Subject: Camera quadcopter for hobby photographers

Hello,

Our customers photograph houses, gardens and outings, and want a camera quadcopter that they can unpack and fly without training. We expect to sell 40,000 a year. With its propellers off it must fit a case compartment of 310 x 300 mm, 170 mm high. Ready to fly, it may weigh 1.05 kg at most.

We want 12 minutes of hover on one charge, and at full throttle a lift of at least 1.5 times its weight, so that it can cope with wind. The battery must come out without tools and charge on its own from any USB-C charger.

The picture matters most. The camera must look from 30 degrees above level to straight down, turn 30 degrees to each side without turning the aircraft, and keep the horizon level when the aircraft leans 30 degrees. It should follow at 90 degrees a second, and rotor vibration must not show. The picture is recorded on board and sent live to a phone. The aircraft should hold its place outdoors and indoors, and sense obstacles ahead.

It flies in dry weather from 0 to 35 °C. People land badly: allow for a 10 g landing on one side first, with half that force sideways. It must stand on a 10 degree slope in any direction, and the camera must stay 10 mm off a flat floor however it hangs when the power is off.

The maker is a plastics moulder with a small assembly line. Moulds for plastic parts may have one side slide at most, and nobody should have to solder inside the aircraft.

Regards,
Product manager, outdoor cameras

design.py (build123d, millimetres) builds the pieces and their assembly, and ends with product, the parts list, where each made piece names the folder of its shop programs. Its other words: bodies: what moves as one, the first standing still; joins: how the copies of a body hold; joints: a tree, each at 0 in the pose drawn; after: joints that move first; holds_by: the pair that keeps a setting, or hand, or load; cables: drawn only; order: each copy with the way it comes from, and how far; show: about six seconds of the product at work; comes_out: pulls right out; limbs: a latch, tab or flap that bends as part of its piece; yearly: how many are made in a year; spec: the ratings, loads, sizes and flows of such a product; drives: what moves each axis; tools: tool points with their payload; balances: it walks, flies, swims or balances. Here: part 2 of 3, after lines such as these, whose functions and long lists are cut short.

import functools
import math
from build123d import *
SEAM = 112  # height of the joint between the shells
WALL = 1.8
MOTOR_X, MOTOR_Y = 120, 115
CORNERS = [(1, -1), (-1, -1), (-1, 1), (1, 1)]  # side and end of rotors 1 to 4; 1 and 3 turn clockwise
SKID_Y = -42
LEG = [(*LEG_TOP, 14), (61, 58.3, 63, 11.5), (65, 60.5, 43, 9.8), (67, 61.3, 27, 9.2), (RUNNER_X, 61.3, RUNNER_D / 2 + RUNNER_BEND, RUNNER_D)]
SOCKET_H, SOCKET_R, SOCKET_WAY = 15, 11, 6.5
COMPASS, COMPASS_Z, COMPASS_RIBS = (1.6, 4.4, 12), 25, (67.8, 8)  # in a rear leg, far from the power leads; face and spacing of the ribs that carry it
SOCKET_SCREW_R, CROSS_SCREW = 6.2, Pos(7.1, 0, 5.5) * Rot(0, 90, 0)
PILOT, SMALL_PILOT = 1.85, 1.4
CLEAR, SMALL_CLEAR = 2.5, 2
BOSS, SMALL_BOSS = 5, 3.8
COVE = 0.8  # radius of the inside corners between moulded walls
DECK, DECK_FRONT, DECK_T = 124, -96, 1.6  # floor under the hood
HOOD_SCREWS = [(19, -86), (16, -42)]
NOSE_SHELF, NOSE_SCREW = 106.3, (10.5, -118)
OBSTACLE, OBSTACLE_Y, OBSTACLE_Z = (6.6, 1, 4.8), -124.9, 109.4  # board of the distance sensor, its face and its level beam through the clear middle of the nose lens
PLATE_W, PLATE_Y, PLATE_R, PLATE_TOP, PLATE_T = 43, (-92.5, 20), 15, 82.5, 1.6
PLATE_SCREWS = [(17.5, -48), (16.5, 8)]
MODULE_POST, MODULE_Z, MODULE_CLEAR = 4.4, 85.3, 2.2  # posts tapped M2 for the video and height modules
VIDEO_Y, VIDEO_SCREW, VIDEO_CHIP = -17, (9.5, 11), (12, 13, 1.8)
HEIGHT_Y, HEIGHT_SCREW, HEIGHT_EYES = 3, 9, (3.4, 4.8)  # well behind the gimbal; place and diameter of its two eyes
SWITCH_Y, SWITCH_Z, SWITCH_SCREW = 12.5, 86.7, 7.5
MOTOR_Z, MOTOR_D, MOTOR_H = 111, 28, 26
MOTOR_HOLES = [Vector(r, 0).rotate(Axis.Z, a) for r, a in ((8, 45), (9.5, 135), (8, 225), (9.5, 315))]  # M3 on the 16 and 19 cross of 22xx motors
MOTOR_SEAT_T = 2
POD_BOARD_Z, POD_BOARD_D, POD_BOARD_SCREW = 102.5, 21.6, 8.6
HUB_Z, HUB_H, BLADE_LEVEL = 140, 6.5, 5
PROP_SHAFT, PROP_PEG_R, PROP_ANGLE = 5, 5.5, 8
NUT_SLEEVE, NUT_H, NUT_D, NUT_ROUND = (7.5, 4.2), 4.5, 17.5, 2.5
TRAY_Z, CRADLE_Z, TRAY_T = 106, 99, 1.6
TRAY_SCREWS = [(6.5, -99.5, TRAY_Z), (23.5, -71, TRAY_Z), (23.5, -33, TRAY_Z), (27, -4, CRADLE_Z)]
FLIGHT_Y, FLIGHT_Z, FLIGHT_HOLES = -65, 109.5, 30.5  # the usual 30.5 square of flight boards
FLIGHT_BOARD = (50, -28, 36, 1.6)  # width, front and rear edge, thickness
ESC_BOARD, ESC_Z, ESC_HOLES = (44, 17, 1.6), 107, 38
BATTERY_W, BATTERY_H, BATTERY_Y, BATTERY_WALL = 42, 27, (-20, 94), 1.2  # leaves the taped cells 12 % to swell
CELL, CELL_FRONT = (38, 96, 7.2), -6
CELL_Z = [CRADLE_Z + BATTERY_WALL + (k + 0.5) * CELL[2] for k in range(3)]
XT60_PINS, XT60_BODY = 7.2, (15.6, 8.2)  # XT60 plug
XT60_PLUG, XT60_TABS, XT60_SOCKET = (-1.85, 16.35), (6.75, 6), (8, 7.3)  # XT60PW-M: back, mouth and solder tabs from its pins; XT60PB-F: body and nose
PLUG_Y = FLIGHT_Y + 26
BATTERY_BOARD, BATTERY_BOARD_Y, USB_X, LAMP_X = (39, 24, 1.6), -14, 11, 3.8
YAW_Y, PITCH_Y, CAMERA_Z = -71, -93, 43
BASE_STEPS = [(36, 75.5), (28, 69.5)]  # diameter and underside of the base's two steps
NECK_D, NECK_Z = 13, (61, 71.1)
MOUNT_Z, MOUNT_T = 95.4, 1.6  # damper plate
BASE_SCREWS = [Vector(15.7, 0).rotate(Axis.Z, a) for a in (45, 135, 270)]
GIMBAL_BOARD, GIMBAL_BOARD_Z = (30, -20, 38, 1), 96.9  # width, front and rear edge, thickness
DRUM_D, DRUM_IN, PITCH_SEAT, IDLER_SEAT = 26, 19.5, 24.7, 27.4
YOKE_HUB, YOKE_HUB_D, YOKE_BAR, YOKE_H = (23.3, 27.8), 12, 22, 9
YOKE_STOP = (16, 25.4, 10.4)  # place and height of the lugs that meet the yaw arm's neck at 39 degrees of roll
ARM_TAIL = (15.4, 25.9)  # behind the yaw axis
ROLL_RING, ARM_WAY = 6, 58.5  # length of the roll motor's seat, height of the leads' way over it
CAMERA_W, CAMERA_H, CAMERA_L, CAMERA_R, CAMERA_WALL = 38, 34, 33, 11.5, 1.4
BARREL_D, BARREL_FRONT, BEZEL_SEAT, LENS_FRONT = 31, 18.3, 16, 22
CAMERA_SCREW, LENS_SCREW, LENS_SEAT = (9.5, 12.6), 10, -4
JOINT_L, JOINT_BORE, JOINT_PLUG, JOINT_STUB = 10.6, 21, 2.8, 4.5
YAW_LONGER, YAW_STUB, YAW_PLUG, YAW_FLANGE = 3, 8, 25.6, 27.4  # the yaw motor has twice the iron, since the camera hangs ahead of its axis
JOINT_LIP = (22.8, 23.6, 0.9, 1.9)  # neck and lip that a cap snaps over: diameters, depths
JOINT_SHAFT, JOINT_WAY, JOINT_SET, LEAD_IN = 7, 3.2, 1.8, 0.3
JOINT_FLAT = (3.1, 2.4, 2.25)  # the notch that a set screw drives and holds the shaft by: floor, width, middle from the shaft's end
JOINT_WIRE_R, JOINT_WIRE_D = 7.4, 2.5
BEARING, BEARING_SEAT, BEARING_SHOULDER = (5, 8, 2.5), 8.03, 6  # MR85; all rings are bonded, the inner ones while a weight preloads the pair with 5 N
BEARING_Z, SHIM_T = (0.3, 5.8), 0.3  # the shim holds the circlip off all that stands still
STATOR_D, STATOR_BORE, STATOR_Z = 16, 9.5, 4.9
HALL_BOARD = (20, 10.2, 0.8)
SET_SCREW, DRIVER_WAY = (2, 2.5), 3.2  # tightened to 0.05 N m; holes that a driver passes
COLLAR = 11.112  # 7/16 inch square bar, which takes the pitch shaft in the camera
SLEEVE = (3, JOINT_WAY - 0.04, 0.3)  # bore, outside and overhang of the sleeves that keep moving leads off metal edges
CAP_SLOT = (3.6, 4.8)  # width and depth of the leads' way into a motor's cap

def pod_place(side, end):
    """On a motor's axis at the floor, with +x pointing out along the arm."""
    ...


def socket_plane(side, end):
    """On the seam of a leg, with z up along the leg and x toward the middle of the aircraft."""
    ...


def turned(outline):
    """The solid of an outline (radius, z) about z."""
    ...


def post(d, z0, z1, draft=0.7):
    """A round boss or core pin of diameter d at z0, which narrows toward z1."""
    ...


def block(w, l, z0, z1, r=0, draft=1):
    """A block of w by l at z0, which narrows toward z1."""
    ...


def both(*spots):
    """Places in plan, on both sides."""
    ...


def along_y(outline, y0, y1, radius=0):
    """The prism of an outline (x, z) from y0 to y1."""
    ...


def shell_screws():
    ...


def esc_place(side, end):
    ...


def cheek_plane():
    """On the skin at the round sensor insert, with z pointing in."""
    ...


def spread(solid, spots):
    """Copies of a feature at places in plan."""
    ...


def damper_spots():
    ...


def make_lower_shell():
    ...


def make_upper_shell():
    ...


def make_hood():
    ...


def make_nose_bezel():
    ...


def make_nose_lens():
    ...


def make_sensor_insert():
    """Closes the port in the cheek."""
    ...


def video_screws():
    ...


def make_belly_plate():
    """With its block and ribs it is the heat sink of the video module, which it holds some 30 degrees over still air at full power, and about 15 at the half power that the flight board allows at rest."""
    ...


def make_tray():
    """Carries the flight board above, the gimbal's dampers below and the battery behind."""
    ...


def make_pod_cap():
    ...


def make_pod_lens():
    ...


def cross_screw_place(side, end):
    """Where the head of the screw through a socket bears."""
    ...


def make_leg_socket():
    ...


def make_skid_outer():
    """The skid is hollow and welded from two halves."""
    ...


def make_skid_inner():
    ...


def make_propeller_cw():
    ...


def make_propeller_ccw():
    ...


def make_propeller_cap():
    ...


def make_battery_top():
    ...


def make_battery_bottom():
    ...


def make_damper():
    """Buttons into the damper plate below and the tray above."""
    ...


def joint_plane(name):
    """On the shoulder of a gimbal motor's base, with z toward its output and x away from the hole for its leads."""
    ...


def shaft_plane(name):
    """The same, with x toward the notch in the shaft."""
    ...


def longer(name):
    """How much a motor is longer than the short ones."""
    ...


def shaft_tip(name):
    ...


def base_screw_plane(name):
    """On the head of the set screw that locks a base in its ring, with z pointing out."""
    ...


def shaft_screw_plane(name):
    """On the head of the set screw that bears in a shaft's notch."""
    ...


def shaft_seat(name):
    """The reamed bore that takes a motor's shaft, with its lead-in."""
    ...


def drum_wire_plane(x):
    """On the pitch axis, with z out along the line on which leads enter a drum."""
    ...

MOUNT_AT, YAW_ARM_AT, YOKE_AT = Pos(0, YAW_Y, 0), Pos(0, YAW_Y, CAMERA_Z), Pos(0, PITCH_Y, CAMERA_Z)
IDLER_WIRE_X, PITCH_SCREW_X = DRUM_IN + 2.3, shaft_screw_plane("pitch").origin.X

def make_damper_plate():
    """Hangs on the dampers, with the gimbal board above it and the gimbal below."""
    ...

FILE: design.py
def make_gimbal_base_cover():
    """Its lower step goes on inside as a tube, on which the yaw motor's flange hangs."""
    (wide, step), (narrow, low) = BASE_STEPS
    top, seat, bore = MOUNT_Z - MOUNT_T, joint_plane("yaw").origin.Z, YAW_PLUG / 2 + 0.04
    with BuildPart() as cover:
        add(turned([(wide / 2 + 0.2, top), (wide / 2 - 0.1, step), (narrow / 2 + 0.1, step), (narrow / 2 - 0.05, low), (NECK_D / 2 + 0.5, low), (NECK_D / 2 + 0.5, low + 1.2),
                    (narrow / 2 - 1.35, low + 1.2), (bore, seat - JOINT_PLUG), (bore, seat), (narrow / 2 + 0.2, seat), (narrow / 2 + 0.3, step + 1.3), (wide / 2 - 1.5, step + 1.3), (wide / 2 - 1.2, top)]))
        fillet([e for e in cover.edges().filter_by(GeomType.CIRCLE) if (round(2 * e.radius), round(e.center().Z, 1)) in BASE_STEPS], 0.9)
        fillet([e for e in cover.edges().filter_by(GeomType.CIRCLE) if e.radius > NECK_D / 2 + 1 and round(e.center().Z, 1) in (low + 1.2, step + 1.3)], COVE)
        with Locations(BASE_SCREWS):
            add(post(3.4, top, step + 1, -0.5))
            add(post(SMALL_PILOT, top, top - 5, 0.5), mode=Mode.SUBTRACT)
        with BuildSketch(Plane.XY.offset(low)):  # the yaw stop runs in this notch
            Polygon((0, -2), Vector(0, 12).rotate(Axis.Z, -42), (0, 16), Vector(0, 12).rotate(Axis.Z, 42), align=None)
            Circle(9.2, mode=Mode.INTERSECT)
        extrude(amount=1.2, mode=Mode.SUBTRACT)
    return cover.part


def drafted(face, half, draft=2):
    """A face extruded to both sides, with draft from its own plane."""
    plane = Plane(face)
    flat = plane.to_local_coords(face)
    half = plane * Solid.extrude_taper(flat, (0, 0, half), draft)
    return half.fuse(half.mirror(plane))


@functools.cache
def yaw_arm_blank():
    """The casting, without its bores."""
    low, top = (z - CAMERA_Z for z in NECK_Z)
    rear = joint_plane("roll").origin.Y - YAW_Y
    front, (knee, tail) = rear - ROLL_RING, ARM_TAIL
    with BuildSketch(Plane.YZ) as side:
        Polygon((0, low), (front, low), (front, 11.5), (rear - 0.2, 11.5), (rear - 0.2, 17.6), (tail, 17.6), (tail, 24), (knee, 24), (knee, low + 3.2), (0, low + 3.2), align=None)
        fillet(side.vertices().filter_by(lambda v: v.X > rear + 5 or v.Y > 23), 2.4)
        fillet(side.vertices().filter_by(lambda v: abs(v.X - front) < 0.01 and v.Y > 12), 1.2)
    with BuildPart() as arm:
        add(post(NECK_D, low, top, 0) & drafted(Face.make_rect(20, top - low, Plane.YZ.shift_origin((0, 0, (low + top) / 2))), 8, 1.5))
        add(Plane.XZ * post(DRUM_D, -front, -rear, 0) & drafted(Face.make_rect(10, 30, Plane.YZ.shift_origin((0, front + 5, 0))), 14, 1.5))
        add(drafted(side.sketch.face(), 5.5))
        add(drafted(Face.make_rect(3.4, 1.3, Plane.YZ.shift_origin((0, 7, top - 0.75))), 1.2))  # yaw stop
    return arm.part


def make_yaw_arm():
    here = YAW_ARM_AT.inverse()
    with BuildPart() as arm:
        add(yaw_arm_blank())
        add(here * joint_plane("roll").location * post(JOINT_BORE, -1, ROLL_RING + 1, 0), mode=Mode.SUBTRACT)
        add(here * shaft_seat("yaw"), mode=Mode.SUBTRACT)
        add(here * base_screw_plane("roll").location * post(SET_SCREW[0], 1, -4, 0), mode=Mode.SUBTRACT)
        add(here * shaft_screw_plane("yaw").location * post(SET_SCREW[0], 2.4, -3.5, 0), mode=Mode.SUBTRACT)
        add(Plane.XZ * Pos(0, ARM_WAY - CAMERA_Z) * post(JOINT_WAY, -7, -18, 0), mode=Mode.SUBTRACT)  # way for the leads
    return arm.part


@functools.cache
def roll_yoke_blank():
    """The casting, without its bores."""
    front, rear = YOKE_HUB
    with BuildSketch() as plan:  # the bar lies behind the camera
        with Locations((0, 0)):
            RectangleRounded(2 * PITCH_SEAT - 0.4, 2 * rear - 1.6, 8.5)
            RectangleRounded(2 * YOKE_BAR, 2 * front + 1.4, 6, mode=Mode.SUBTRACT)
        with Locations((0, 11.3 - 20)):
            Rectangle(60, 40, mode=Mode.SUBTRACT)
    inside = drafted(Face.make_rect(2 * DRUM_IN, 30), 14, -1.5)
    with BuildPart() as yoke:
        add(Plane.YZ * turned([(0, -PITCH_SEAT), (DRUM_D / 2, -PITCH_SEAT), (DRUM_D / 2, -DRUM_IN - 1.2), (DRUM_D / 2 - 0.7, -DRUM_IN - 1.1), (DRUM_D / 2 - 0.7, DRUM_IN - 1), (DRUM_D / 2, DRUM_IN - 1),
                               (DRUM_D / 2, IDLER_SEAT), (0, IDLER_SEAT)]))
        add(inside, mode=Mode.SUBTRACT)
        add(drafted(plan.sketch.face(), YOKE_H / 2))
        add(spread(block(3.4, 2.2, 0, YOKE_STOP[2]), both(YOKE_STOP)))  # roll stops
        add(Plane.XZ * post(YOKE_HUB_D, -front, -rear, 0) & drafted(Face.make_rect(YOKE_HUB_D + 4, rear - front, Plane((0, (front + rear) / 2, 0))), YOKE_HUB_D / 2 + 1, 1.5))
    return yoke.part


def make_roll_yoke():
    here = YOKE_AT.inverse()
    with BuildPart() as yoke:
        add(roll_yoke_blank())
        add(Plane.YZ * post(JOINT_BORE, -30, 30, 0), mode=Mode.SUBTRACT)
        add([here * shaft_seat("roll"), Pos(PITCH_SCREW_X, 0) * (Plane.XZ * post(DRIVER_WAY, -20, -30, 0))], mode=Mode.SUBTRACT)  # a driver reaches the pitch shaft's screw through the bar
        add([here * plane.location * post(SET_SCREW[0], 1.5, -3.5, 0) for plane in (base_screw_plane("pitch"), base_screw_plane("idler"), shaft_screw_plane("roll"))], mode=Mode.SUBTRACT)
        add(here * drum_wire_plane(IDLER_WIRE_X).location * post(JOINT_WIRE_D, 9, 14, 0), mode=Mode.SUBTRACT)
    return yoke.part


def plug_outline(name):
    """The outside of a motor's base or the idler, from its lip or flange to the end of its plug."""
    neck, lip, under, back = JOINT_LIP
    if name == "yaw":
        plug, rim = YAW_PLUG / 2, [(YAW_FLANGE / 2 - 0.3, -back), (YAW_FLANGE / 2, 0.3 - back), (YAW_FLANGE / 2, 0)]
    else:
        plug, rim = JOINT_BORE / 2 - 0.01, [(lip / 2 - 0.5, -back), (lip / 2, 0.5 - back), (lip / 2, -under), (neck / 2, -under), (neck / 2, 0)]
    return rim + [(plug, 0), (plug, JOINT_PLUG - LEAD_IN), (plug - LEAD_IN, JOINT_PLUG)]


JOINT_RECESS, IDLER_FLOOR = (9.5, BEARING_Z[0]), 1.6  # radius and floor of the room for circlip and leads
JOINT_TUBE = BEARING_Z[1] + BEARING[2]
BASE_WEB = 7.1
CLIP, CLIP_GROOVE = (0.6, 1.1, 2.5), (4.8, 0.7)  # DIN 471 for a shaft of 5: thickness, width, height of the lugs; groove
CLIP_SEAT = BEARING_Z[0] - SHIM_T
HUB_DISC = (9.3, 10, JOINT_TUBE + 0.7, JOINT_TUBE + 1.4, JOINT_L - 0.3)  # radii of spigot and rim, heights of the faces
SHAFT_R, STUB_R, SHAFT_END, HUB_COLLAR = BEARING[0] / 2 - 0.01, JOINT_SHAFT / 2 - 0.01, -1.4, 4.6
IDLER_L = IDLER_SEAT - CAMERA_W / 2 + 1
IDLER_OUTLINE = plug_outline("idler") + [(BEARING_SHOULDER / 2, JOINT_PLUG), (BEARING_SHOULDER / 2, IDLER_L), (SHAFT_R, IDLER_L), (SHAFT_R, IDLER_L + 2.6), (SHAFT_R - LEAD_IN, IDLER_L + 2.9)]


def base_outline(name):
    r, end = STATOR_BORE / 2 - 0.01, JOINT_TUBE + longer(name)
    return plug_outline(name) + [(5, JOINT_PLUG), (5, STATOR_Z), (r, STATOR_Z), (r, end - LEAD_IN), (r - LEAD_IN, end)]


def base_bore(name):
    """From the end of the tube, past the front bearing's seat and the web, to the rear bearing's shoulder."""
    seat, end = BEARING_SEAT / 2, JOINT_TUBE + longer(name)
    return [(seat + 0.2, end), (seat, end - 0.2), (seat, end - BEARING[2]), (BASE_WEB / 2, end - BEARING[2]), (BASE_WEB / 2, BEARING_Z[0] + BEARING[2])]


def hub_inside(name):
    """From the shaft's end to the rim of the disc."""
    spigot, rim, low, step, top = HUB_DISC
    disc = [(SHAFT_R, JOINT_TUBE), (BEARING_SHOULDER / 2, JOINT_TUBE), (BEARING_SHOULDER / 2, low), (spigot - 0.01, low), (spigot - 0.01, step), (rim, step)]
    return [(SHAFT_R - LEAD_IN, SHAFT_END), (SHAFT_R, SHAFT_END + LEAD_IN)] + [(r, z + longer(name)) for r, z in disc]


def hub_outside(name):
    """From the rim of the disc to the tip of the stub."""
    disc = [(HUB_DISC[1], HUB_DISC[4]), (HUB_COLLAR, HUB_DISC[4]), (HUB_COLLAR, JOINT_L), (STUB_R, JOINT_L)]
    return [(r, z + longer(name)) for r, z in disc] + [(STUB_R, shaft_tip(name) - LEAD_IN), (STUB_R - LEAD_IN, shaft_tip(name))]


def motor_base_for(name):
    seat, (room, floor) = BEARING_SEAT / 2, JOINT_RECESS
    with BuildPart() as base:
        with BuildSketch(Plane.XZ):
            Polygon(*base_outline(name), *base_bore(name), (seat, floor + BEARING[2]), (seat, floor + 0.2), (seat + 0.2, floor), (room, floor), (room, -JOINT_LIP[3]), align=None)
        revolve(axis=Axis.Z)
        with Locations((-JOINT_WIRE_R, 0)):
            Cylinder(JOINT_WIRE_D / 2, 20, mode=Mode.SUBTRACT)
    return base.part


def make_gimbal_motor_base():
    return motor_base_for("roll")


def make_yaw_motor_base():
    return motor_base_for("yaw")


def make_idler_pivot():
    room = JOINT_RECESS[0]
    with BuildPart() as pivot:
        with BuildSketch(Plane.XZ):
            Polygon(*IDLER_OUTLINE, (JOINT_WAY / 2, IDLER_OUTLINE[-1][1]), (JOINT_WAY / 2, IDLER_FLOOR), (room, IDLER_FLOOR), (room, -JOINT_LIP[3]), align=None)
        revolve(axis=Axis.Z)
        with Locations((-JOINT_WIRE_R, 0)):
            Cylinder(JOINT_WIRE_D / 2, 20, mode=Mode.SUBTRACT)
    return pivot.part


def rotor_hub_for(name):
    floor, wide, back = JOINT_FLAT
    with BuildPart() as hub:
        with BuildSketch(Plane.XZ):
            Polygon(*hub_inside(name), *hub_outside(name), (JOINT_WAY / 2, shaft_tip(name)), (JOINT_WAY / 2, SHAFT_END), align=None)
            with Locations((CLIP_GROOVE[0] / 2, CLIP_SEAT)):
                Rectangle(1, CLIP_GROOVE[1], align=(Align.MIN, Align.MAX), mode=Mode.SUBTRACT)
        revolve(axis=Axis.Z)
        with Locations((floor, 0, shaft_tip(name) - back)):  # drives the next link
            Box(2, JOINT_SHAFT, wide, align=(Align.MIN, Align.CENTER, Align.CENTER), mode=Mode.SUBTRACT)
    return hub.part


def make_gimbal_rotor_hub():
    return rotor_hub_for("roll")


def make_yaw_rotor_hub():
    return rotor_hub_for("yaw")


def make_pitch_collar():
    """Bonded between the camera's halves, so that the set screw's load stays in metal."""
    r = JOINT_SHAFT / 2
    with BuildPart() as collar:
        with BuildSketch():
            Rectangle(COLLAR, COLLAR)
        extrude(amount=JOINT_STUB)
        add(turned([(0, 0), (r + LEAD_IN, 0), (r, LEAD_IN), (r, JOINT_STUB), (0, JOINT_STUB)]), mode=Mode.SUBTRACT)
        with Locations((0, 0, JOINT_STUB - JOINT_FLAT[2])):
            add(Plane.YZ * post(SET_SCREW[0], 0, COLLAR, 0), mode=Mode.SUBTRACT)
    return collar.part


def cap_slot():
    wide, deep = CAP_SLOT
    return Pos(DRUM_D / 2, 0) * block(5, wide, 0, deep, draft=3)


def drum_cap(depth, slot):
    """Snaps over the lip of a motor base; z runs out from the base's shoulder."""
    neck, lip, under, back = JOINT_LIP
    r = DRUM_D / 2
    with BuildPart() as cap:
        add(turned([(0, depth), (r - 0.05, depth), (r + 0.05, 0.45), (r - 0.3, 0.1), (lip / 2, 0.1), (neck / 2 + 0.05, 0.5), (neck / 2 + 0.05, under - 0.2), (lip / 2 + 0.05, under + 0.02), (lip / 2 + 0.02, depth - 1.1), (0, depth - 1.1)]))
        fillet(cap.edges().group_by(Axis.Z)[-1], 0.9)
        if slot:
            add(cap_slot(), mode=Mode.SUBTRACT)
    return cap.part


def make_motor_cap():
    return drum_cap(6, True)


def make_idler_cap():
    return drum_cap(3.3, False)


def camera_body(inset):
    """Half of the camera, from its seam at z = 0."""
    body = block(CAMERA_W - 2 * inset, CAMERA_H - 2 * inset, 0, CAMERA_L / 2 - inset)
    body = body.fillet(CAMERA_R - inset, body.edges().filter_by(Axis.X).group_by(Axis.Z)[-1])
    return body.fillet(3.5 - inset, [e for e in body.edges() if abs(e.center().X) > CAMERA_W / 2 - 2.5 and e.center().Z > 0.1])


def camera_seats():
    """The ribs that bear on the pitch axis, and the rooms for motor, collar and bearing in them."""
    face, side = JOINT_L - PITCH_SEAT, CAMERA_W / 2
    outer = side - 1
    ribs = [Pos(x, 0) * block(w, l, 0, BARREL_FRONT, draft=-0.5) for x, w, l in ((face + 0.5, 1, 15), (face + JOINT_STUB - 0.5, 1, 15), (side - 2.1, 4.2, 11))]
    rooms = [post(21.4, -side - 1, -side + 3, 0), post(BEARING[1], outer - BEARING[2], outer, 0), post(BASE_WEB, outer - BEARING[2] - 2, side + 1, 0)]
    return ribs, [Plane.YZ * room for room in rooms] + [Pos(face + JOINT_STUB / 2, 0) * block(JOINT_STUB + 0.4, COLLAR + 0.02, COLLAR / 2 + 0.01, 0, draft=-0.5)]


def driver_hole():
    """In the camera's rear, for the pitch shaft's screw."""
    return Pos(PITCH_SCREW_X, 0) * post(DRIVER_WAY, CAMERA_L / 2, 0, -0.5)


def camera_screws():
    return both(CAMERA_SCREW, (CAMERA_SCREW[0], -CAMERA_SCREW[1]))


def make_camera_front():
    ribs, rooms = camera_seats()
    r = BARREL_D / 2
    with BuildPart() as room:
        add([camera_body(CAMERA_WALL), post(BARREL_D - 3, 0, BEZEL_SEAT - CAMERA_WALL)])
        add(ribs, mode=Mode.SUBTRACT)
        with Locations(camera_screws()):
            add(post(SMALL_BOSS, 0, BARREL_FRONT, -0.7), mode=Mode.SUBTRACT)
    with BuildPart() as front:
        add([camera_body(0), turned([(0, 2), (r + 0.3, 2), (r, BARREL_FRONT - 0.6), (r - 0.6, BARREL_FRONT), (0, BARREL_FRONT)])])
        add([room.part, *rooms], mode=Mode.SUBTRACT)
        with Locations((0, LENS_SCREW), (0, -LENS_SCREW)):  # posts of the lens mount
            add(post(SMALL_BOSS - 0.2, LENS_SEAT, BEZEL_SEAT - 1, -0.6))
            add([post(SMALL_PILOT, LENS_SEAT, LENS_SEAT + 5, 0.5), post(2.1, BEZEL_SEAT, LENS_SEAT + 10, 0.6)], mode=Mode.SUBTRACT)
        add([post(26.15, BEZEL_SEAT, BARREL_FRONT, -1), post(15, BEZEL_SEAT - CAMERA_WALL - 0.1, BEZEL_SEAT, 0)], mode=Mode.SUBTRACT)
        with Locations(camera_screws()):
            add(post(SMALL_PILOT, 0, 5.6, 0.5), mode=Mode.SUBTRACT)
        with Locations(camera_screws()[0::3]):  # take the rear half's spigots
            add(post(2.9, 0, 0.7, 0), mode=Mode.SUBTRACT)
    return front.part


def make_camera_rear():
    ribs, rooms = camera_seats()
    with BuildPart() as room:
        add(camera_body(CAMERA_WALL))
        add(ribs, mode=Mode.SUBTRACT)
        with Locations([(x, 1.1 * y) for x, y in camera_screws()]):
            add(block(5.6, 8, 0, BARREL_FRONT, 2.7, -0.7), mode=Mode.SUBTRACT)
    with BuildPart() as rear:
        add(camera_body(0))
        add([room.part, *rooms, driver_hole()], mode=Mode.SUBTRACT)
        with Locations(camera_screws()[1:3]):
            add(post(2.75, 0, -0.6, 0))
        with Locations(camera_screws()):
            add([post(3.5, 1.4, BARREL_FRONT, -0.7), post(SMALL_CLEAR - 0.2, -1, 2, 0)], mode=Mode.SUBTRACT)
    return rear.part


# Lens bezel, from its seat: the outside up to the front, and the stepped rings down to the lens
BEZEL_H = LENS_FRONT - BEZEL_SEAT
BEZEL_OUTSIDE = [(12.7, 0), (13, 0.3), (13, BARREL_FRONT - BEZEL_SEAT + 0.1), (14, BARREL_FRONT - BEZEL_SEAT + 0.1), (14, 3.9), (13.2, 4.3), (13.2, BEZEL_H - 0.6), (12.6, BEZEL_H)]
BEZEL_STEPS, BEZEL_BREAK = [(8.6, 3.6, 3), (7.2, 3, 2.3), (5.4, 2.3, 0)], 0.25  # radius, top and foot of each step; chamfer on its edge
BEZEL_RINGS = [(11.6, BEZEL_H), (9.8, BEZEL_STEPS[0][1]), *(corner for r, top, foot in BEZEL_STEPS for corner in ((r + BEZEL_BREAK, top), (r, top - BEZEL_BREAK), (r, foot)))]
LENS_GLASS = (4.4, 1)
# Lens mount, from the posts: flange (diameter, thickness, across its flats), tube and thread
MOUNT_FLANGE, MOUNT_TUBE, LENS_THREAD = (24, 1.5, 18), (14.6, 13), (12, 0.5)
MOUNT_OUTLINE = [(MOUNT_FLANGE[0] / 2, -MOUNT_FLANGE[1]), (MOUNT_FLANGE[0] / 2, 0), (MOUNT_TUBE[0] / 2, 0), (MOUNT_TUBE[0] / 2, MOUNT_TUBE[1] - 0.3), (MOUNT_TUBE[0] / 2 - 0.3, MOUNT_TUBE[1])]


def make_lens_bezel():
    with BuildPart() as bezel:
        with BuildSketch(Plane.XZ):
            Polygon(*BEZEL_OUTSIDE, *BEZEL_RINGS, align=None)
        revolve(axis=Axis.Z)
    return bezel.part


def make_lens_mount():
    with BuildPart() as mount:
        with BuildSketch(Plane.XZ):  # M12 x 0.5 for board lenses
            Polygon(*MOUNT_OUTLINE, (LENS_THREAD[0] / 2, MOUNT_TUBE[1]), (LENS_THREAD[0] / 2, -MOUNT_FLANGE[1]), align=None)
        revolve(axis=Axis.Z)
        with Locations((0, LENS_SCREW), (0, -LENS_SCREW)):
            Cylinder(SMALL_CLEAR / 2, 10, mode=Mode.SUBTRACT)
        Box(MOUNT_FLANGE[2], 40, 40, mode=Mode.INTERSECT)
    return mount.part


FLIGHT_HOLE_LIST = [(x * FLIGHT_HOLES / 2, y * FLIGHT_HOLES / 2, 2.7) for x in (1, -1) for y in (1, -1)]
FLIGHT_SOCKET_X = 21.6
FLIGHT_SOCKETS = {"nose light": (1, -24), "obstacle": (1, -17.1), "rotor 1": (1, -9.7), "gimbal": (1, -1.8), "height": (1, 6.6), "rotor 4": (1, 14),  # side and y
                  "satellite": (-1, -22), "rotor 2": (-1, -6.7), "switch": (-1, -0.3), "video": (-1, 6.6), "rotor 3": (-1, 14), "compass": (-1, -14.1)}
FLIGHT_POWER = {-1: [(21.5, 22.5), (21.5, 27)], 1: [(13, 27.5), (13, 32)]}  # plus and minus of the front and rear speed controllers
RADIO_AT, RADIO_AERIAL = (0, -20), (5.7, -15.5)
ESC_HOLE_LIST = [(x, 0, SMALL_CLEAR) for x, y in both((ESC_HOLES / 2, 0))]
ESC_POWER, ESC_PHASES, ESC_SOCKET, ESC_LIGHT = [(-19.4, -5.8), (-19.4, 5.8)], [(x, 6.2) for x in (-4.2, 4.4, 13)], (-12.8, 4.8), (19.2, 5.2)
GIMBAL_SCREW_LIST = [(p.X, p.Y, SMALL_CLEAR) for p in BASE_SCREWS]
GIMBAL_SLOT = (10, 4.6, 1)  # passes a plug of seven ways
GIMBAL_SOCKETS = {"yaw": (0, -6), "roll": (10.5, 2), "pitch": (-10.5, 2), "camera": (0, 7), "picture": (-6.2, 12), "video": (-2, 12), "flight board": (8, 34.6)}
POD_HOLE_LIST, POD_PADS = [(x, 0, SMALL_CLEAR) for x, y in both((POD_BOARD_SCREW, 0))], [(-1.1, 8.4), (1.1, 8.4)]
NOSE_HOLE_LIST, NOSE_SOCKET = [(x, 0, SMALL_CLEAR) for x, y in both(NOSE_SCREW)], (0, 1.1)
HALL_HOLE_LIST = [(0, 0, HALL_BOARD[1]), (-JOINT_WIRE_R, 0, 2)]
HALL_RING, WINDING_PADS = 7.55, (204, 218, 232)
NOSE_BOARD = (28, -5.5, 4.5, 1)
POD_BOARD = (POD_BOARD_D, 0, 0, 1)
PLUG_HOLE, CELL_HOLE, POWER_HOLE, PHASE_HOLE = 4.5, 2.6, 1.6, 1.4
BATTERY_PLUG_Y = FLIGHT_Z + FLIGHT_BOARD[3] + XT60_BODY[1] / 2 - CRADLE_Z - BATTERY_H / 2
CELL_POWER, CELL_TAPS, CELL_PROBE = [(15.5, 7.6), (-15, -7.4)], [(-2.2, 9.2), (0, 9.2)], [(2.2, 8.2), (4.4, 8.2)]


def board(width, front, rear, thick, holes, r=2):
    with BuildPart() as plate:
        with BuildSketch():
            with Locations((0, (front + rear) / 2)):
                RectangleRounded(width, rear - front, r) if r else Circle(width / 2)
            for x, y, d in holes:
                with Locations((x, y)):
                    Circle(d / 2, mode=Mode.SUBTRACT)
        extrude(amount=thick)
    return plate.part


def make_flight_board():
    plug = PLUG_Y - FLIGHT_Y
    with BuildPart() as plate:
        add(board(*FLIGHT_BOARD, FLIGHT_HOLE_LIST + [(x, y, 2.7) for x, y in both((XT60_PINS / 2, plug))] + [(x, y, POWER_HOLE) for x, y in both(*FLIGHT_POWER[-1], *FLIGHT_POWER[1])]))
        with BuildSketch():
            with Locations(both((XT60_TABS[0], plug + XT60_TABS[1]))):
                SlotOverall(1.7, 0.6, rotation=90)
        extrude(amount=FLIGHT_BOARD[3], mode=Mode.SUBTRACT)
    return plate.part


def make_speed_controller_board():
    return board(ESC_BOARD[0], -ESC_BOARD[1] / 2, ESC_BOARD[1] / 2, ESC_BOARD[2], ESC_HOLE_LIST + [(x, y, POWER_HOLE) for x, y in ESC_POWER] + [(x, y, PHASE_HOLE) for x, y in ESC_PHASES])


def make_gimbal_board():
    with BuildPart() as plate:
        add(board(*GIMBAL_BOARD, GIMBAL_SCREW_LIST))
        with BuildSketch():
            RectangleRounded(*GIMBAL_SLOT)
        extrude(amount=GIMBAL_BOARD[3], mode=Mode.SUBTRACT)
    return plate.part


def make_hall_board():
    return board(HALL_BOARD[0], 0, 0, HALL_BOARD[2], HALL_HOLE_LIST, 0)


def make_pod_light_board():
    return board(*POD_BOARD, POD_HOLE_LIST, 0)


def make_nose_light_board():
    return board(*NOSE_BOARD, NOSE_HOLE_LIST, 1)


def make_battery_board():
    return board(BATTERY_BOARD[0], -BATTERY_BOARD[1] / 2, BATTERY_BOARD[1] / 2, BATTERY_BOARD[2], [(x, y, PLUG_HOLE) for x, y in both((XT60_PINS / 2, BATTERY_PLUG_Y))] + [(x, y, CELL_HOLE) for x, y in CELL_POWER])


# Bought parts


def make_motor_base():
    with BuildPart() as base:
        with BuildSketch():
            Circle(12.8)
            with PolarLocations(12.8, 4):
                Circle(4.3, mode=Mode.SUBTRACT)
        extrude(amount=3.5)
        add(post(8.8, 0, MOTOR_H - 3, 0))  # bearing tube
        with Locations(MOTOR_HOLES):
            Cylinder(1.5, 10, mode=Mode.SUBTRACT)
        Cylinder(1.7, 60, mode=Mode.SUBTRACT)
    return base.part


def wound_stator(d, bore, z0, z1, coil):
    """Twelve teeth, with their coils standing out at both ends."""
    with BuildPart() as stator:
        add([post(d, z0 + coil, z1 - coil, 0), post(0.9 * d, z0, z1, 0)])
        Cylinder(bore / 2, 60, mode=Mode.SUBTRACT)
        with PolarLocations(0.45 * d, 12):
            Box(0.22 * d, 0.04 * d, 60, mode=Mode.SUBTRACT)
    return stator.part


def make_motor_windings():
    return wound_stator(22, 8.8, 4.5, MOTOR_H - 3.5, 3)


def make_motor_bell():
    r, groove = MOTOR_D / 2, MOTOR_H - 4
    with BuildPart() as bell:
        with BuildSketch(Plane.XZ):
            with BuildLine():
                Polyline((r - 2.4, MOTOR_H), (0, MOTOR_H), (0, 0.5), (1.6, 0.5), (1.6, MOTOR_H - 2), (11.3, MOTOR_H - 2), (11.3, 4), (r, 4), (r, 10.6), (r - 0.4, 10.6), (r - 0.4, 11.6), (r, 11.6),
                         (r, groove - 0.3), (r - 0.4, groove - 0.3), (r - 0.4, groove + 0.2), (r - 0.1, groove + 0.2), (r - 0.1, MOTOR_H - 2.3))
                TangentArc((r - 0.1, MOTOR_H - 2.3), (r - 2.4, MOTOR_H), tangent=(0, 1))
            make_face()
        revolve(axis=Axis.Z)
        with BuildSketch(Plane.XY.offset(MOTOR_H)):  # cooling windows
            with PolarLocations(10, 6):
                SlotOverall(6, 2, rotation=90)
        extrude(amount=-2, mode=Mode.SUBTRACT)
        add(post(PROP_SHAFT, MOTOR_H, HUB_Z - MOTOR_Z + 7.6, 0))
    return bell.part


def make_motor_adapter():
    high = HUB_Z - MOTOR_Z - MOTOR_H
    with BuildPart() as adapter:
        add(turned([(PROP_SHAFT / 2, 0), (8.6, 0), (8.6, 1), (7.6, 1.2), (7.6, 1.6), (8.3, 1.8), (8.3, high - 0.4), (7.6, high), (PROP_SHAFT / 2, high)]))
        with Locations((0, PROP_PEG_R), (0, -PROP_PEG_R)):
            add(post(1.7, high, high + 1.5, 0))
    return adapter.part


def make_gimbal_stator(name):
    return wound_stator(STATOR_D, STATOR_BORE, STATOR_Z, JOINT_TUBE + longer(name) + 0.2, 0.5)


def make_magnet_ring(name):
    spigot, rim, low, step, top = HUB_DISC
    bore, more = STATOR_D / 2 + 0.3, longer(name)
    with BuildPart() as ring:
        add(turned([(bore, STATOR_Z + 0.1), (rim, STATOR_Z + 0.1), (rim, step + more), (spigot, step + more), (spigot, JOINT_TUBE + more), (bore, JOINT_TUBE + more)]))
    return ring.part


def ring(bore, d, high):
    with BuildPart() as tube:
        with BuildSketch():
            Circle(d / 2)
            Circle(bore / 2, mode=Mode.SUBTRACT)
        extrude(amount=high)
    return tube.part


def sleeve(length):
    """For a bore that starts at z = 0."""
    bore, d, over = SLEEVE
    with BuildPart() as tube:
        with Locations((0, 0, -over)):
            add(ring(bore, d, length + 2 * over))
    return tube.part


def make_shaft_sleeve(name):
    return sleeve(shaft_tip(name) - SHAFT_END)


def make_idler_sleeve():
    return sleeve(IDLER_OUTLINE[-1][1] - IDLER_FLOOR)


def make_arm_sleeve():
    return sleeve(ROLL_RING - 0.2)


def make_bearing_inner():
    return ring(BEARING[0], BEARING_SHOULDER, BEARING[2])


def make_bearing_outer():
    with BuildPart() as outer:
        add([ring(BASE_WEB, BEARING[1], BEARING[2]), Pos(0, 0, 0.2) * ring(BEARING_SHOULDER + 0.1, BASE_WEB + 0.1, BEARING[2] - 0.4)])
    return outer.part


def make_shim():
    return ring(BEARING[0], BEARING_SHOULDER, SHIM_T)


def make_circlip():
    inner, (thick, wide, lug) = CLIP_GROOVE[0] / 2, CLIP
    with BuildPart() as clip:
        with BuildSketch():
            with Locations((0, 0.2 * wide)):
                Circle(inner + 0.8 * wide)
            with Locations((0, -0.6 * inner)):
                Rectangle(4.2, inner + lug, align=(Align.CENTER, Align.MAX))
            Circle(inner + lug, mode=Mode.INTERSECT)
            Circle(inner, mode=Mode.SUBTRACT)
            Rectangle(0.8, 8, align=(Align.CENTER, Align.MAX), mode=Mode.SUBTRACT)
            with Locations(both((1.25, -3.7))):
                Circle(0.5, mode=Mode.SUBTRACT)
        extrude(amount=thick)
    return clip.part


def make_lens():
    """From the shoulder behind its nose."""
    with BuildPart() as lens:
        add(turned([(0, 0.6), (LENS_GLASS[0] / 2, 0.6), (LENS_GLASS[0] / 2, 2.1), (2.7, 2.1), (2.9, 1.8), (5.2, 2.4), (5.2, 0), (7, 0), (7, -4),
                    (LENS_THREAD[0] / 2, -4), (LENS_THREAD[0] / 2, -17), (0, -17)]))
    return lens.part


def make_lens_glass():
    with BuildPart() as glass:
        add(post(LENS_GLASS[0], 0.6, 0.6 + LENS_GLASS[1], 0))
    return glass.part


def module(plate, holes, parts, hole=MODULE_CLEAR):
    """A bought board with its screw holes and its larger parts."""
    with BuildPart() as unit:
        add([plate, *parts])
        for x, y in holes:
            add(Pos(x, y) * post(hole, -3, 3, 0), mode=Mode.SUBTRACT)
    return unit.part


def make_image_sensor_module():
    return module(post(MOUNT_FLANGE[0], 0, -1, 0) & block(MOUNT_FLANGE[2], 40, -2, 1, draft=0), [(0, LENS_SCREW), (0, -LENS_SCREW)], [block(7, 7, 0, 1, draft=0), block(9, 10, -1, -2.6, draft=0)], SMALL_CLEAR)


def make_video_module():
    x, y = VIDEO_SCREW
    return module(block(24, 27, 0, 1, 2, 0), [(x, y), (-x, -y)], [block(20, 16, 1, 4, draft=0), block(*VIDEO_CHIP[:2], 0, -VIDEO_CHIP[2], draft=0)])


def make_thermal_pad():
    """As it is squeezed between the video module's chip and the belly plate."""
    with BuildPart() as pad:
        Box(*VIDEO_CHIP[:2], MODULE_Z - VIDEO_CHIP[2] - PLATE_TOP, align=(Align.CENTER, Align.CENTER, Align.MIN))
    return pad.part


def make_height_sensor():
    x, d = HEIGHT_EYES
    return module(block(23, 11, 0, 1, 3, 0), both((HEIGHT_SCREW, 0)), spread(post(d, 0, PLATE_TOP - PLATE_T - MODULE_Z, 0), both((x, 0))))


def make_compass_module():
    with BuildPart() as compass:
        Box(*COMPASS, align=(Align.MAX, Align.CENTER, Align.CENTER))
    return compass.part


def make_satellite_module():
    return module(block(26, 26, 0, 3.4, 1, 0), [], [block(22, 22, 3.4, 7.4, 2, 0)])

def make_obstacle_sensor():
    """A small board on a foot, with a hood that reaches to the nose lens."""
    wide, thick, high = OBSTACLE
    with BuildPart() as sensor:
        Box(wide, thick, high, align=(Align.CENTER, Align.MIN, Align.MIN))
        Box(wide, 1.6, 0.8, align=(Align.CENTER, Align.MAX, Align.MIN))
        with Locations((0, 0, OBSTACLE_Z - NOSE_SHELF)):
            Box(5.4, 2.4, 3, align=(Align.CENTER, Align.MAX, Align.CENTER))
    return sensor.part


def make_switch_body():
    with BuildPart() as body:
        add(module(block(19.5, 5.7, 0, 0.5, 1, 0), both((SWITCH_SCREW, 0)), [block(10.5, 5.7, 0, 5, draft=0)]))
        add(block(6.2, 3.2, 0, 2, draft=0), mode=Mode.SUBTRACT)
    return body.part


def make_switch_lever():
    with BuildPart() as lever:
        add(block(3, 3, 1.95, -6.8, draft=0))
    return lever.part


def make_cell():
    with BuildPart() as cell:
        Box(*CELL)
        fillet(cell.edges().filter_by(Axis.Y), 1.5)
    return cell.part


def make_thermistor():
    with BuildPart() as chip:
        Box(3.6, 0.8, 1.8, align=(Align.CENTER, Align.MAX, Align.CENTER))
    return chip.part


def xt60_section(inset, y0, y1):
    """The keyed section of an XT60 plug; minus is on the chamfered side."""
    w, h = XT60_BODY[0] / 2 - inset, XT60_BODY[1] / 2 - inset
    return along_y([(w, -h), (w, h), (2 - w, h), (-w, h - 2), (-w, 2 - h), (2 - w, -h)], y0, y1)


def xt60_lead_in(inset, y0, end_inset, y1):
    """The chamfer from one section to another."""
    return Solid.make_loft([xt60_section(less, y, y + 1).faces().sort_by(Axis.Y)[0].outer_wire() for less, y in ((inset, y0), (end_inset, y1))], ruled=True)


def make_battery_plug():
    """XT60PW-M, from the middle between its board pins."""
    back, mouth = XT60_PLUG
    with BuildPart() as plug:
        add(xt60_section(0, back, mouth))
        add([xt60_section(0.8, mouth - 7.5, mouth), xt60_lead_in(0.8, mouth - 0.6, 0.35, mouth)], mode=Mode.SUBTRACT)
        with Locations(both((XT60_PINS / 2, 0))):
            add([Plane.XZ * post(3.5, 7.5 - mouth, 1 - mouth, 0), post(2.5, 0, -XT60_BODY[1] / 2 - 2.6, 0)])
        with Locations(both(XT60_TABS)):
            add(block(0.4, 1.1, 0, -XT60_BODY[1] / 2 - 2.2, draft=0))
    return plug.part


def make_battery_socket():
    """XT60-F, from its seat on the board."""
    shoulder, tip = -XT60_SOCKET[0], -sum(XT60_SOCKET)
    with BuildPart() as socket:
        add([xt60_section(0, shoulder, 0), xt60_section(0.9, tip + 0.8, shoulder), xt60_lead_in(0.9, tip + 0.8, 1.4, tip)])
        with Locations(both((XT60_PINS / 2, 0))):
            add(Plane.XZ * post(PLUG_HOLE - 0.2, 0, -BATTERY_BOARD[2] - 0.6, 0))
            add(Plane.XZ * post(3.5, -shoulder, 8 - shoulder, 0), mode=Mode.SUBTRACT)
    return socket.part


def pan_screw(d, length, head, high, point):
    with BuildPart() as screw:
        add(turned([(0, -length), (d / 2 - 0.41 * point, -length), (d / 2, point - length), (d / 2, 0), (head / 2, 0), (head / 2, 0.55 * high), (head / 3, high), (0, high)]))
        with PolarLocations(0, 2, angular_range=180):  # cross recess
            add(block(0.55 * head, 0.13 * head, high, 0.45 * high, draft=0), mode=Mode.SUBTRACT)
    return screw.part


def make_shell_screw():
    return pan_screw(2.2, 6.5, 4.2, 1.83, 1.76)


def make_small_screw():
    return pan_screw(1.7, 5, 3.2, 1.41, 1.36)


def make_long_small_screw():
    return pan_screw(1.7, 6.5, 3.2, 1.41, 1.36)


def make_base_screw():
    return pan_screw(1.7, 8, 3.2, 1.41, 1.36)


def make_module_screw():
    return pan_screw(2, 4, 4, 1.6, 0.24)


def make_motor_screw():
    return pan_screw(3, 5, 5.6, 2.4, 0.36)


def make_set_screw():
    d, length = SET_SCREW
    with BuildPart() as screw:
        add(turned([(0, -length), (0.75, -length), (d / 2, 0.25 - length), (d / 2, 0), (0, 0)]))
        with BuildSketch():
            RegularPolygon(0.45, 6, major_radius=False)
        extrude(amount=-1.2, mode=Mode.SUBTRACT)
    return screw.part


UPWARD = Rot(180, 0, 0)  # a screw that is driven from below
AXES = ("yaw", "roll", "pitch")
JOINTS, SHAFTS = [joint_plane(name).location for name in AXES], [shaft_plane(name).location for name in AXES]
CAMERA_FRONT, CAMERA_REAR = YOKE_AT * Rot(90, 0, 0), YOKE_AT * Rot(-90, 0, 0)
BATTERY_AT = Pos(0, 0, CRADLE_Z + BATTERY_H / 2)
BATTERY_BOARD_AT = BATTERY_AT * Pos(0, BATTERY_BOARD_Y + BATTERY_BOARD[2]) * Rot(90, 0, 0)
SKIDS = [Location(), Pos(0, 2 * SKID_Y) * Rot(0, 0, 180)]
PODS = [pod_place(*corner) for corner in CORNERS]
ROTORS = [Location((side * MOTOR_X, end * MOTOR_Y, 0), PROP_ANGLE) for side, end in CORNERS]
LEGS = [(1, -1), (1, 1), (-1, -1), (-1, 1)]
BEARING_SEATS = [joint * Pos(0, 0, z) for name, joint in zip(AXES, JOINTS) for z in (BEARING_Z[0], BEARING_Z[1] + longer(name))] + [joint_plane("idler").location * Pos(0, 0, IDLER_L)]
SET_SCREWS = [base_screw_plane(name) for name in ("roll", "pitch", "idler")] + [shaft_screw_plane(name) for name in ("yaw", "roll")]
COMPASS_AT = SKIDS[1] * Pos(COMPASS_RIBS[0], SKID_Y - LEG[-1][1], COMPASS_Z)
LENS_AT = CAMERA_FRONT * Pos(0, 0, BEZEL_SEAT - 0.6)

if __name__ == "__main__":
    shell_screw, small_screw, long_screw, base_screw = make_shell_screw(), make_small_screw(), make_long_small_screw(), make_base_screw()
    motor_screw, set_screw, circlip, bearing_inner, bearing_outer = make_motor_screw(), make_set_screw(), make_circlip(), make_bearing_inner(), make_bearing_outer()
    motor_base, windings, bell, adapter, cell = make_motor_base(), make_motor_windings(), make_motor_bell(), make_motor_adapter(), make_cell()
    propeller_cw, propeller_ccw, propeller_cap = make_propeller_cw(), make_propeller_ccw(), make_propeller_cap()
    pod_cap, pod_lens, pod_board, speed_controller = make_pod_cap(), make_pod_lens(), make_pod_light_board(), make_speed_controller_board()
    skid_outer, skid_inner, leg_socket, damper = make_skid_outer(), make_skid_inner(), make_leg_socket(), make_damper()
    joint_base, hall_board, stator, rotor_hub, magnet_ring = make_gimbal_motor_base(), make_hall_board(), make_gimbal_stator("roll"), make_gimbal_rotor_hub(), make_magnet_ring("roll")
    motor_cap, shim, module_screw = make_motor_cap(), make_shim(), make_module_screw()
    assembly = Compound(children=[
        Location() * make_lower_shell(),  # Lower shell-1
        Location() * make_upper_shell(),  # Upper shell-1
        *[Pos(x, y, SEAM - WALL) * UPWARD * shell_screw for x, y in shell_screws()],  # Shell screw
        Location() * make_hood(),  # Hood-1
        *[Pos(x, y, DECK - DECK_T) * UPWARD * shell_screw for x, y in both(*HOOD_SCREWS)],  # Hood screw
        Pos(0, FLIGHT_Y, DECK) * make_satellite_module(),  # Satellite module-1
        Location() * make_nose_bezel(),  # Nose bezel-1
        Location() * make_nose_lens(),  # Nose lens-1
        Pos(0, NOSE_SCREW[1], NOSE_SHELF) * make_nose_light_board(),  # Nose light board-1
        *[Pos(x, y, NOSE_SHELF + NOSE_BOARD[3]) * long_screw for x, y in both(NOSE_SCREW)],  # Nose screw
        cheek_plane().location * make_sensor_insert(),  # Sensor insert-1
        Pos(0, OBSTACLE_Y, NOSE_SHELF) * make_obstacle_sensor(),  # Obstacle sensor-1
        Location() * make_belly_plate(),  # Belly plate-1
        *[Pos(x, y, PLATE_TOP - PLATE_T) * UPWARD * small_screw for x, y in both(*PLATE_SCREWS)],  # Belly screw
        Pos(0, HEIGHT_Y, MODULE_Z) * make_height_sensor(),  # Height sensor-1
        *[Pos(x, y, MODULE_Z + 1) * module_screw for x, y in both((HEIGHT_SCREW, HEIGHT_Y))],  # Height sensor screw
        Pos(0, VIDEO_Y, PLATE_TOP) * make_thermal_pad(),  # Thermal pad-1
        Pos(0, VIDEO_Y, MODULE_Z) * make_video_module(),  # Video module-1
        *[Pos(x, y, MODULE_Z + 1) * module_screw for x, y in video_screws()],  # Video screw
        Pos(0, SWITCH_Y, SWITCH_Z) * make_switch_body(),  # Power switch body-1
        Pos(-1.5, SWITCH_Y, SWITCH_Z) * make_switch_lever(),  # Power switch lever-1
        *[Pos(x, y, SWITCH_Z + 0.5) * module_screw for x, y in both((SWITCH_SCREW, SWITCH_Y))],  # Switch screw
        *[skid * skid_outer for skid in SKIDS],  # Skid outer half
        *[skid * skid_inner for skid in SKIDS],  # Skid inner half
        COMPASS_AT * make_compass_module(),  # Compass module-1
        *[socket_plane(*leg).location * leg_socket for leg in LEGS],  # Leg socket
        *[cross_screw_place(*leg) * small_screw for leg in LEGS],  # Leg screw
        *[socket_plane(*leg).location * Pos(0, way * SOCKET_SCREW_R, SOCKET_H + 2) * shell_screw for leg in LEGS for way in (1, -1)],  # Socket screw
        *[pod * Pos(0, 0, MOTOR_Z) * motor_base for pod in PODS],  # Motor base
        *[pod * Pos(0, 0, MOTOR_Z) * windings for pod in PODS],  # Motor windings
        *[rotor * Pos(0, 0, MOTOR_Z) * bell for rotor in ROTORS[0::2]],  # Motor bell CW
        *[rotor * Pos(0, 0, MOTOR_Z) * bell for rotor in ROTORS[1::2]],  # Motor bell CCW
        *[rotor * Pos(0, 0, MOTOR_Z + MOTOR_H) * adapter for rotor in ROTORS],  # Motor adapter
        *[pod * Pos(hole.X, hole.Y, MOTOR_Z - MOTOR_SEAT_T) * UPWARD * motor_screw for pod in PODS for hole in MOTOR_HOLES],  # Motor screw
        *[rotor * Pos(0, 0, HUB_Z) * propeller_cw for rotor in ROTORS[0::2]],  # Propeller CW
        *[rotor * Pos(0, 0, HUB_Z) * propeller_ccw for rotor in ROTORS[1::2]],  # Propeller CCW
        *[rotor * Pos(0, 0, HUB_Z + HUB_H) * propeller_cap for rotor in ROTORS[0::2]],  # Cap nut left-hand
        *[rotor * Pos(0, 0, HUB_Z + HUB_H) * propeller_cap for rotor in ROTORS[1::2]],  # Cap nut right-hand
        *[pod * pod_cap for pod in PODS],  # Pod cap
        *[pod * pod_lens for pod in PODS],  # Pod lens
        *[pod * Pos(0, 0, POD_BOARD_Z + 1) * Rot(0, 180, 0) * pod_board for pod in PODS],  # Pod light board
        *[pod * Pos(x, y, POD_BOARD_Z + 1) * small_screw for pod in PODS for x, y in both((POD_BOARD_SCREW, 0))],  # Pod screw
        *[esc_place(*corner) * speed_controller for corner in CORNERS],  # Speed controller board
        *[esc_place(*corner) * Pos(x, y, ESC_BOARD[2]) * small_screw for corner in CORNERS for x, y, d in ESC_HOLE_LIST],  # Controller screw
        Location() * make_tray(),  # Tray-1
        *[Pos(x, y, screw[2]) * shell_screw for screw in TRAY_SCREWS for x, y in both(screw)],  # Tray screw
        Pos(0, FLIGHT_Y, FLIGHT_Z) * make_flight_board(),  # Flight board-1
        *[Pos(x, FLIGHT_Y + y, FLIGHT_Z + FLIGHT_BOARD[3]) * shell_screw for x, y, d in FLIGHT_HOLE_LIST],  # Flight board screw
        BATTERY_AT * Pos(0, PLUG_Y, BATTERY_PLUG_Y) * make_battery_plug(),  # Battery plug-1
        BATTERY_AT * make_battery_bottom(),  # Battery case bottom-1
        BATTERY_AT * make_battery_top(),  # Battery case top-1
        *[Pos(0, CELL_FRONT + CELL[1] / 2, z) * cell for z in CELL_Z],  # Battery cell
        BATTERY_AT * Pos((CELL_PROBE[0][0] + CELL_PROBE[1][0]) / 2, CELL_FRONT, CELL_PROBE[0][1]) * make_thermistor(),  # Cell thermistor-1
        BATTERY_BOARD_AT * make_battery_board(),  # Battery board-1
        BATTERY_AT * Pos(0, BATTERY_BOARD_Y, BATTERY_PLUG_Y) * make_battery_socket(),  # Battery socket-1
        *[Pos(x, y, MOUNT_Z) * damper for x, y in damper_spots()],  # Damper
        MOUNT_AT * make_damper_plate(),  # Damper plate-1
        MOUNT_AT * make_gimbal_base_cover(),  # Gimbal base cover-1
        MOUNT_AT * Pos(0, 0, GIMBAL_BOARD_Z) * make_gimbal_board(),  # Gimbal board-1
        *[MOUNT_AT * Pos(spot.X, spot.Y, GIMBAL_BOARD_Z + GIMBAL_BOARD[3]) * base_screw for spot in BASE_SCREWS],  # Gimbal base screw
        YAW_ARM_AT * make_yaw_arm(),  # Yaw arm-1
        YOKE_AT * make_roll_yoke(),  # Roll yoke-1
        JOINTS[0] * make_yaw_motor_base(),  # Yaw motor base-1
        JOINTS[0] * make_gimbal_stator("yaw"),  # Yaw stator-1
        SHAFTS[0] * make_yaw_rotor_hub(),  # Yaw rotor hub-1
        SHAFTS[0] * make_magnet_ring("yaw"),  # Yaw magnet ring-1
        *[joint * joint_base for joint in JOINTS[1:]],  # Gimbal motor base
        *[joint * stator for joint in JOINTS[1:]],  # Gimbal stator
        *[shaft * rotor_hub for shaft in SHAFTS[1:]],  # Gimbal rotor hub
        *[shaft * magnet_ring for shaft in SHAFTS[1:]],  # Gimbal magnet ring
        *[joint * Pos(0, 0, JOINT_PLUG) * hall_board for joint in JOINTS],  # Hall encoder board
        *[shaft * Pos(0, 0, CLIP_SEAT) * shim for shaft in SHAFTS],  # Shim
        *[joint * Pos(0, 0, CLIP_SEAT - CLIP[0]) * Rot(0, 0, 90) * circlip for joint in JOINTS],  # Circlip
        *[seat * bearing_inner for seat in BEARING_SEATS],  # Bearing inner ring
        *[seat * bearing_outer for seat in BEARING_SEATS],  # Bearing outer ring
        joint_plane("idler").location * make_idler_pivot(),  # Idler pivot-1
        SHAFTS[0] * Pos(0, 0, SHAFT_END) * make_shaft_sleeve("yaw"),  # Yaw sleeve-1
        SHAFTS[1] * Pos(0, 0, SHAFT_END) * make_shaft_sleeve("roll"),  # Shaft sleeve-1
        joint_plane("idler").location * Pos(0, 0, IDLER_FLOOR) * make_idler_sleeve(),  # Idler sleeve-1
        Pos(0, 0, ARM_WAY - CAMERA_Z) * JOINTS[1] * Pos(0, 0, 0.2) * make_arm_sleeve(),  # Arm sleeve-1
        *[plane.location * set_screw for plane in SET_SCREWS],  # Set screw with thread lock
        *[joint * Rot(0, 180, 0) * motor_cap for joint in JOINTS[1:]],  # Motor cap
        joint_plane("idler").location * UPWARD * make_idler_cap(),  # Idler cap-1
        CAMERA_FRONT * make_camera_front(),  # Camera front-1
        CAMERA_REAR * make_camera_rear(),  # Camera rear-1
        *[CAMERA_REAR * Pos(x, y, 1.4) * long_screw for x, y in camera_screws()],  # Camera screw
        SHAFTS[2] * Pos(0, 0, JOINT_L) * make_pitch_collar(),  # Pitch collar-1
        shaft_screw_plane("pitch").location * set_screw,  # Set screw with nylon patch-1
        CAMERA_FRONT * Pos(0, 0, BEZEL_SEAT) * make_lens_bezel(),  # Lens bezel-1
        LENS_AT * make_lens_glass(),  # Lens glass-1
        CAMERA_FRONT * Pos(0, 0, LENS_SEAT) * make_lens_mount(),  # Lens mount-1
        LENS_AT * make_lens(),  # Lens-1
        CAMERA_FRONT * Pos(0, 0, LENS_SEAT - MOUNT_FLANGE[1]) * make_image_sensor_module(),  # Image sensor module-1
        *[CAMERA_FRONT * Pos(0, way * LENS_SCREW, LENS_SEAT - MOUNT_FLANGE[1] - 1) * UPWARD * long_screw for way in (1, -1)],  # Lens screw
    ])


def copies(name, *numbers):
    return [f"{name}-{n}" for n in numbers]


def put(names, way=None, travel=20):
    step = {"put": [names] if isinstance(names, str) else names}
    return {**step, "from": list(way), "travel": travel} if way else step


def made(name, material, finish, **more):
    return {name: {"folder": name.lower().replace(" ", "_").replace("-", "_"), "material": material, "finish": finish, **more}}


def bought(name, what, material, finish, grams, **more):
    return {name: {"bought": what, "material": material, "finish": finish, "grams": grams, **more}}


def thread(male, d, pitch, start, end, **more):
    return {"male": male, "d": d, "pitch": pitch, "from": list(start), "to": list(end), **more}


UP, DOWN, FORE, AFT = (0, 0, 1), (0, 0, -1), (0, -1, 0), (0, 1, 0)
GREY, DARK, BLACK = "#55524f plastic", "#454341 plastic", "#1b1b1b plastic"
MOTOR = "brushless outrunner motor 2212, 1250 KV, 12 A, sensorless, with M5 propeller adapter and a locking patch on its thread"
GIMBAL_MOTOR = "frameless brushless gimbal motor 16 x 3, 12 slots, 14 poles, 12 ohm"
YAW_MOTOR = "frameless brushless gimbal motor 16 x 6, 12 slots, 14 poles, 12 ohm"
BALL_BEARING = "ball bearing MR85ZZ 5 x 8 x 2.5"
LENS = "M12 x 0.5 board lens, f 3.6 mm, F2.8"
SWITCH = "panel slide switch SS12F15G7, SPDT, 50 V 0.5 A"
SHAFT_THREAD = (PROP_SHAFT, 0.8, (0, 0, HUB_Z - MOTOR_Z + 1.5), (0, 0, HUB_Z - MOTOR_Z + 7.6))
NUT_THREAD = (PROP_SHAFT, 0.8, (0, 0, -NUT_SLEEVE[1]), (0, 0, 6.5 - NUT_SLEEVE[1]))
BELLS = ["Motor bell CW-1", "Motor bell CCW-1", "Motor bell CW-2", "Motor bell CCW-2"]
PROPELLERS = [bell.replace("Motor bell", "Propeller") for bell in BELLS]
NUTS = ["Cap nut left-hand-1", "Cap nut right-hand-1", "Cap nut left-hand-2", "Cap nut right-hand-2"]
SET, PATCHED = "Set screw with thread lock", "Set screw with nylon patch"  # no liquid locker goes into the camera, whose PC-ABS it would crack
LATCHES, LATCH_SWING = {"right latch": 1, "left latch": -1}, 3.4


def motor_part(part, k):
    """A part of the yaw, roll or pitch motor; the last two are alike."""
    return f"Yaw {part}-1" if k == 1 else f"Gimbal {part}-{k - 1}"


def stator_side(k):
    return [motor_part("motor base", k), f"Hall encoder board-{k}", motor_part("stator", k), *copies("Bearing outer ring", 2 * k - 1, 2 * k)]


def rotor_side(k):
    return [motor_part("rotor hub", k), motor_part("magnet ring", k), f"Shim-{k}", f"Circlip-{k}", *copies("Bearing inner ring", 2 * k - 1, 2 * k)]


def bearing(k):
    return [f"Bearing outer ring-{k}", f"Bearing inner ring-{k}"]


def gimbal_motor_steps(k, *sleeves):
    name = AXES[k - 1]
    out = joint_plane(name).z_dir
    return {"group": f"{name} motor", "steps": [
        put(motor_part("motor base", k)), put(bearing(2 * k - 1), -out, 8), put(bearing(2 * k), out, 8), put(f"Hall encoder board-{k}", out, 12), put(motor_part("stator", k), out, 12),
        {"group": f"{name} rotor", "steps": [put(motor_part("rotor hub", k)), put(motor_part("magnet ring", k), -out, 18)]},
        put(f"@{name} rotor", out, 18), put(f"Shim-{k}", -out, 6), put(f"Circlip-{k}", -out, 6), *(put(copy, -out, 25) for copy in sleeves)]}


def set_screw_step(k):
    return put(f"{SET}-{k}", SET_SCREWS[k - 1].z_dir, 6)


def skid_steps(k):
    inward = (-LEGS[2 * k - 1][0], 0, 0)
    steps = [put(f"Skid outer half-{k}"), *([put("Compass module-1", inward, 10)] if k == 2 else []), put(f"Skid inner half-{k}", inward, 30)]
    for n in (2 * k - 1, 2 * k):
        steps += [put(f"Leg socket-{n}", socket_plane(*LEGS[n - 1]).z_dir, 12), put(f"Leg screw-{n}", socket_plane(*LEGS[n - 1]).x_dir, 8)]
    return [{"group": f"skid {k}", "steps": steps}, put(f"@skid {k}", DOWN, 20),
            *(put(copies("Socket screw", 2 * n - 1, 2 * n), socket_plane(*LEGS[n - 1]).z_dir, 10) for n in (2 * k - 1, 2 * k))]


def pod_light_steps(k):
    return [{"group": f"pod light {k}", "steps": [put(f"Pod cap-{k}"), put(f"Pod lens-{k}", UP), put(f"Pod light board-{k}", UP), put(copies("Pod screw", 2 * k - 1, 2 * k), UP)]},
            put(f"@pod light {k}", DOWN)]


def lead(d, finish, *way):
    """A lead along a polygon with rounded corners. way holds its points, and names the body that carries the points which follow."""
    bodies, corners = ["frame"], []
    for item in way:
        if isinstance(item, str):
            bodies[-1] = item
        else:
            corners.append(Vector(item))
            bodies.append(bodies[-1])
    runs = [b - a for a, b in zip(corners, corners[1:])]
    bends = [0, *(3.3 * d * math.tan(math.radians(a.get_angle(b)) / 2) for a, b in zip(runs, runs[1:])), 0]
    through = []
    for k, run in enumerate(runs):
        start, end = bends[k] / run.length, 1 - bends[k + 1] / run.length
        shares = [(k, start), (k + 1, end)] if (end - start) * run.length > 0.3 or not start * (1 - end) else [(k, start / (1 + start - end))]
        through += [[bodies[n], [round(v, 2) for v in corners[k] + run * share], [round(v, 3) for v in run.normalized()]] for n, share in shares]
    return {"d": d, "finish": finish, "through": through}


def placed(place, *points):
    return [(place * Pos(point)).position for point in points]


def flight_socket(name):
    """The last two points of a lead that is plugged into the flight board."""
    side, y = FLIGHT_SOCKETS[name]
    return [(side * x, FLIGHT_Y + y, FLIGHT_TOP + 1.5) for x in (FLIGHT_SOCKET_X + 9, FLIGHT_SOCKET_X)]
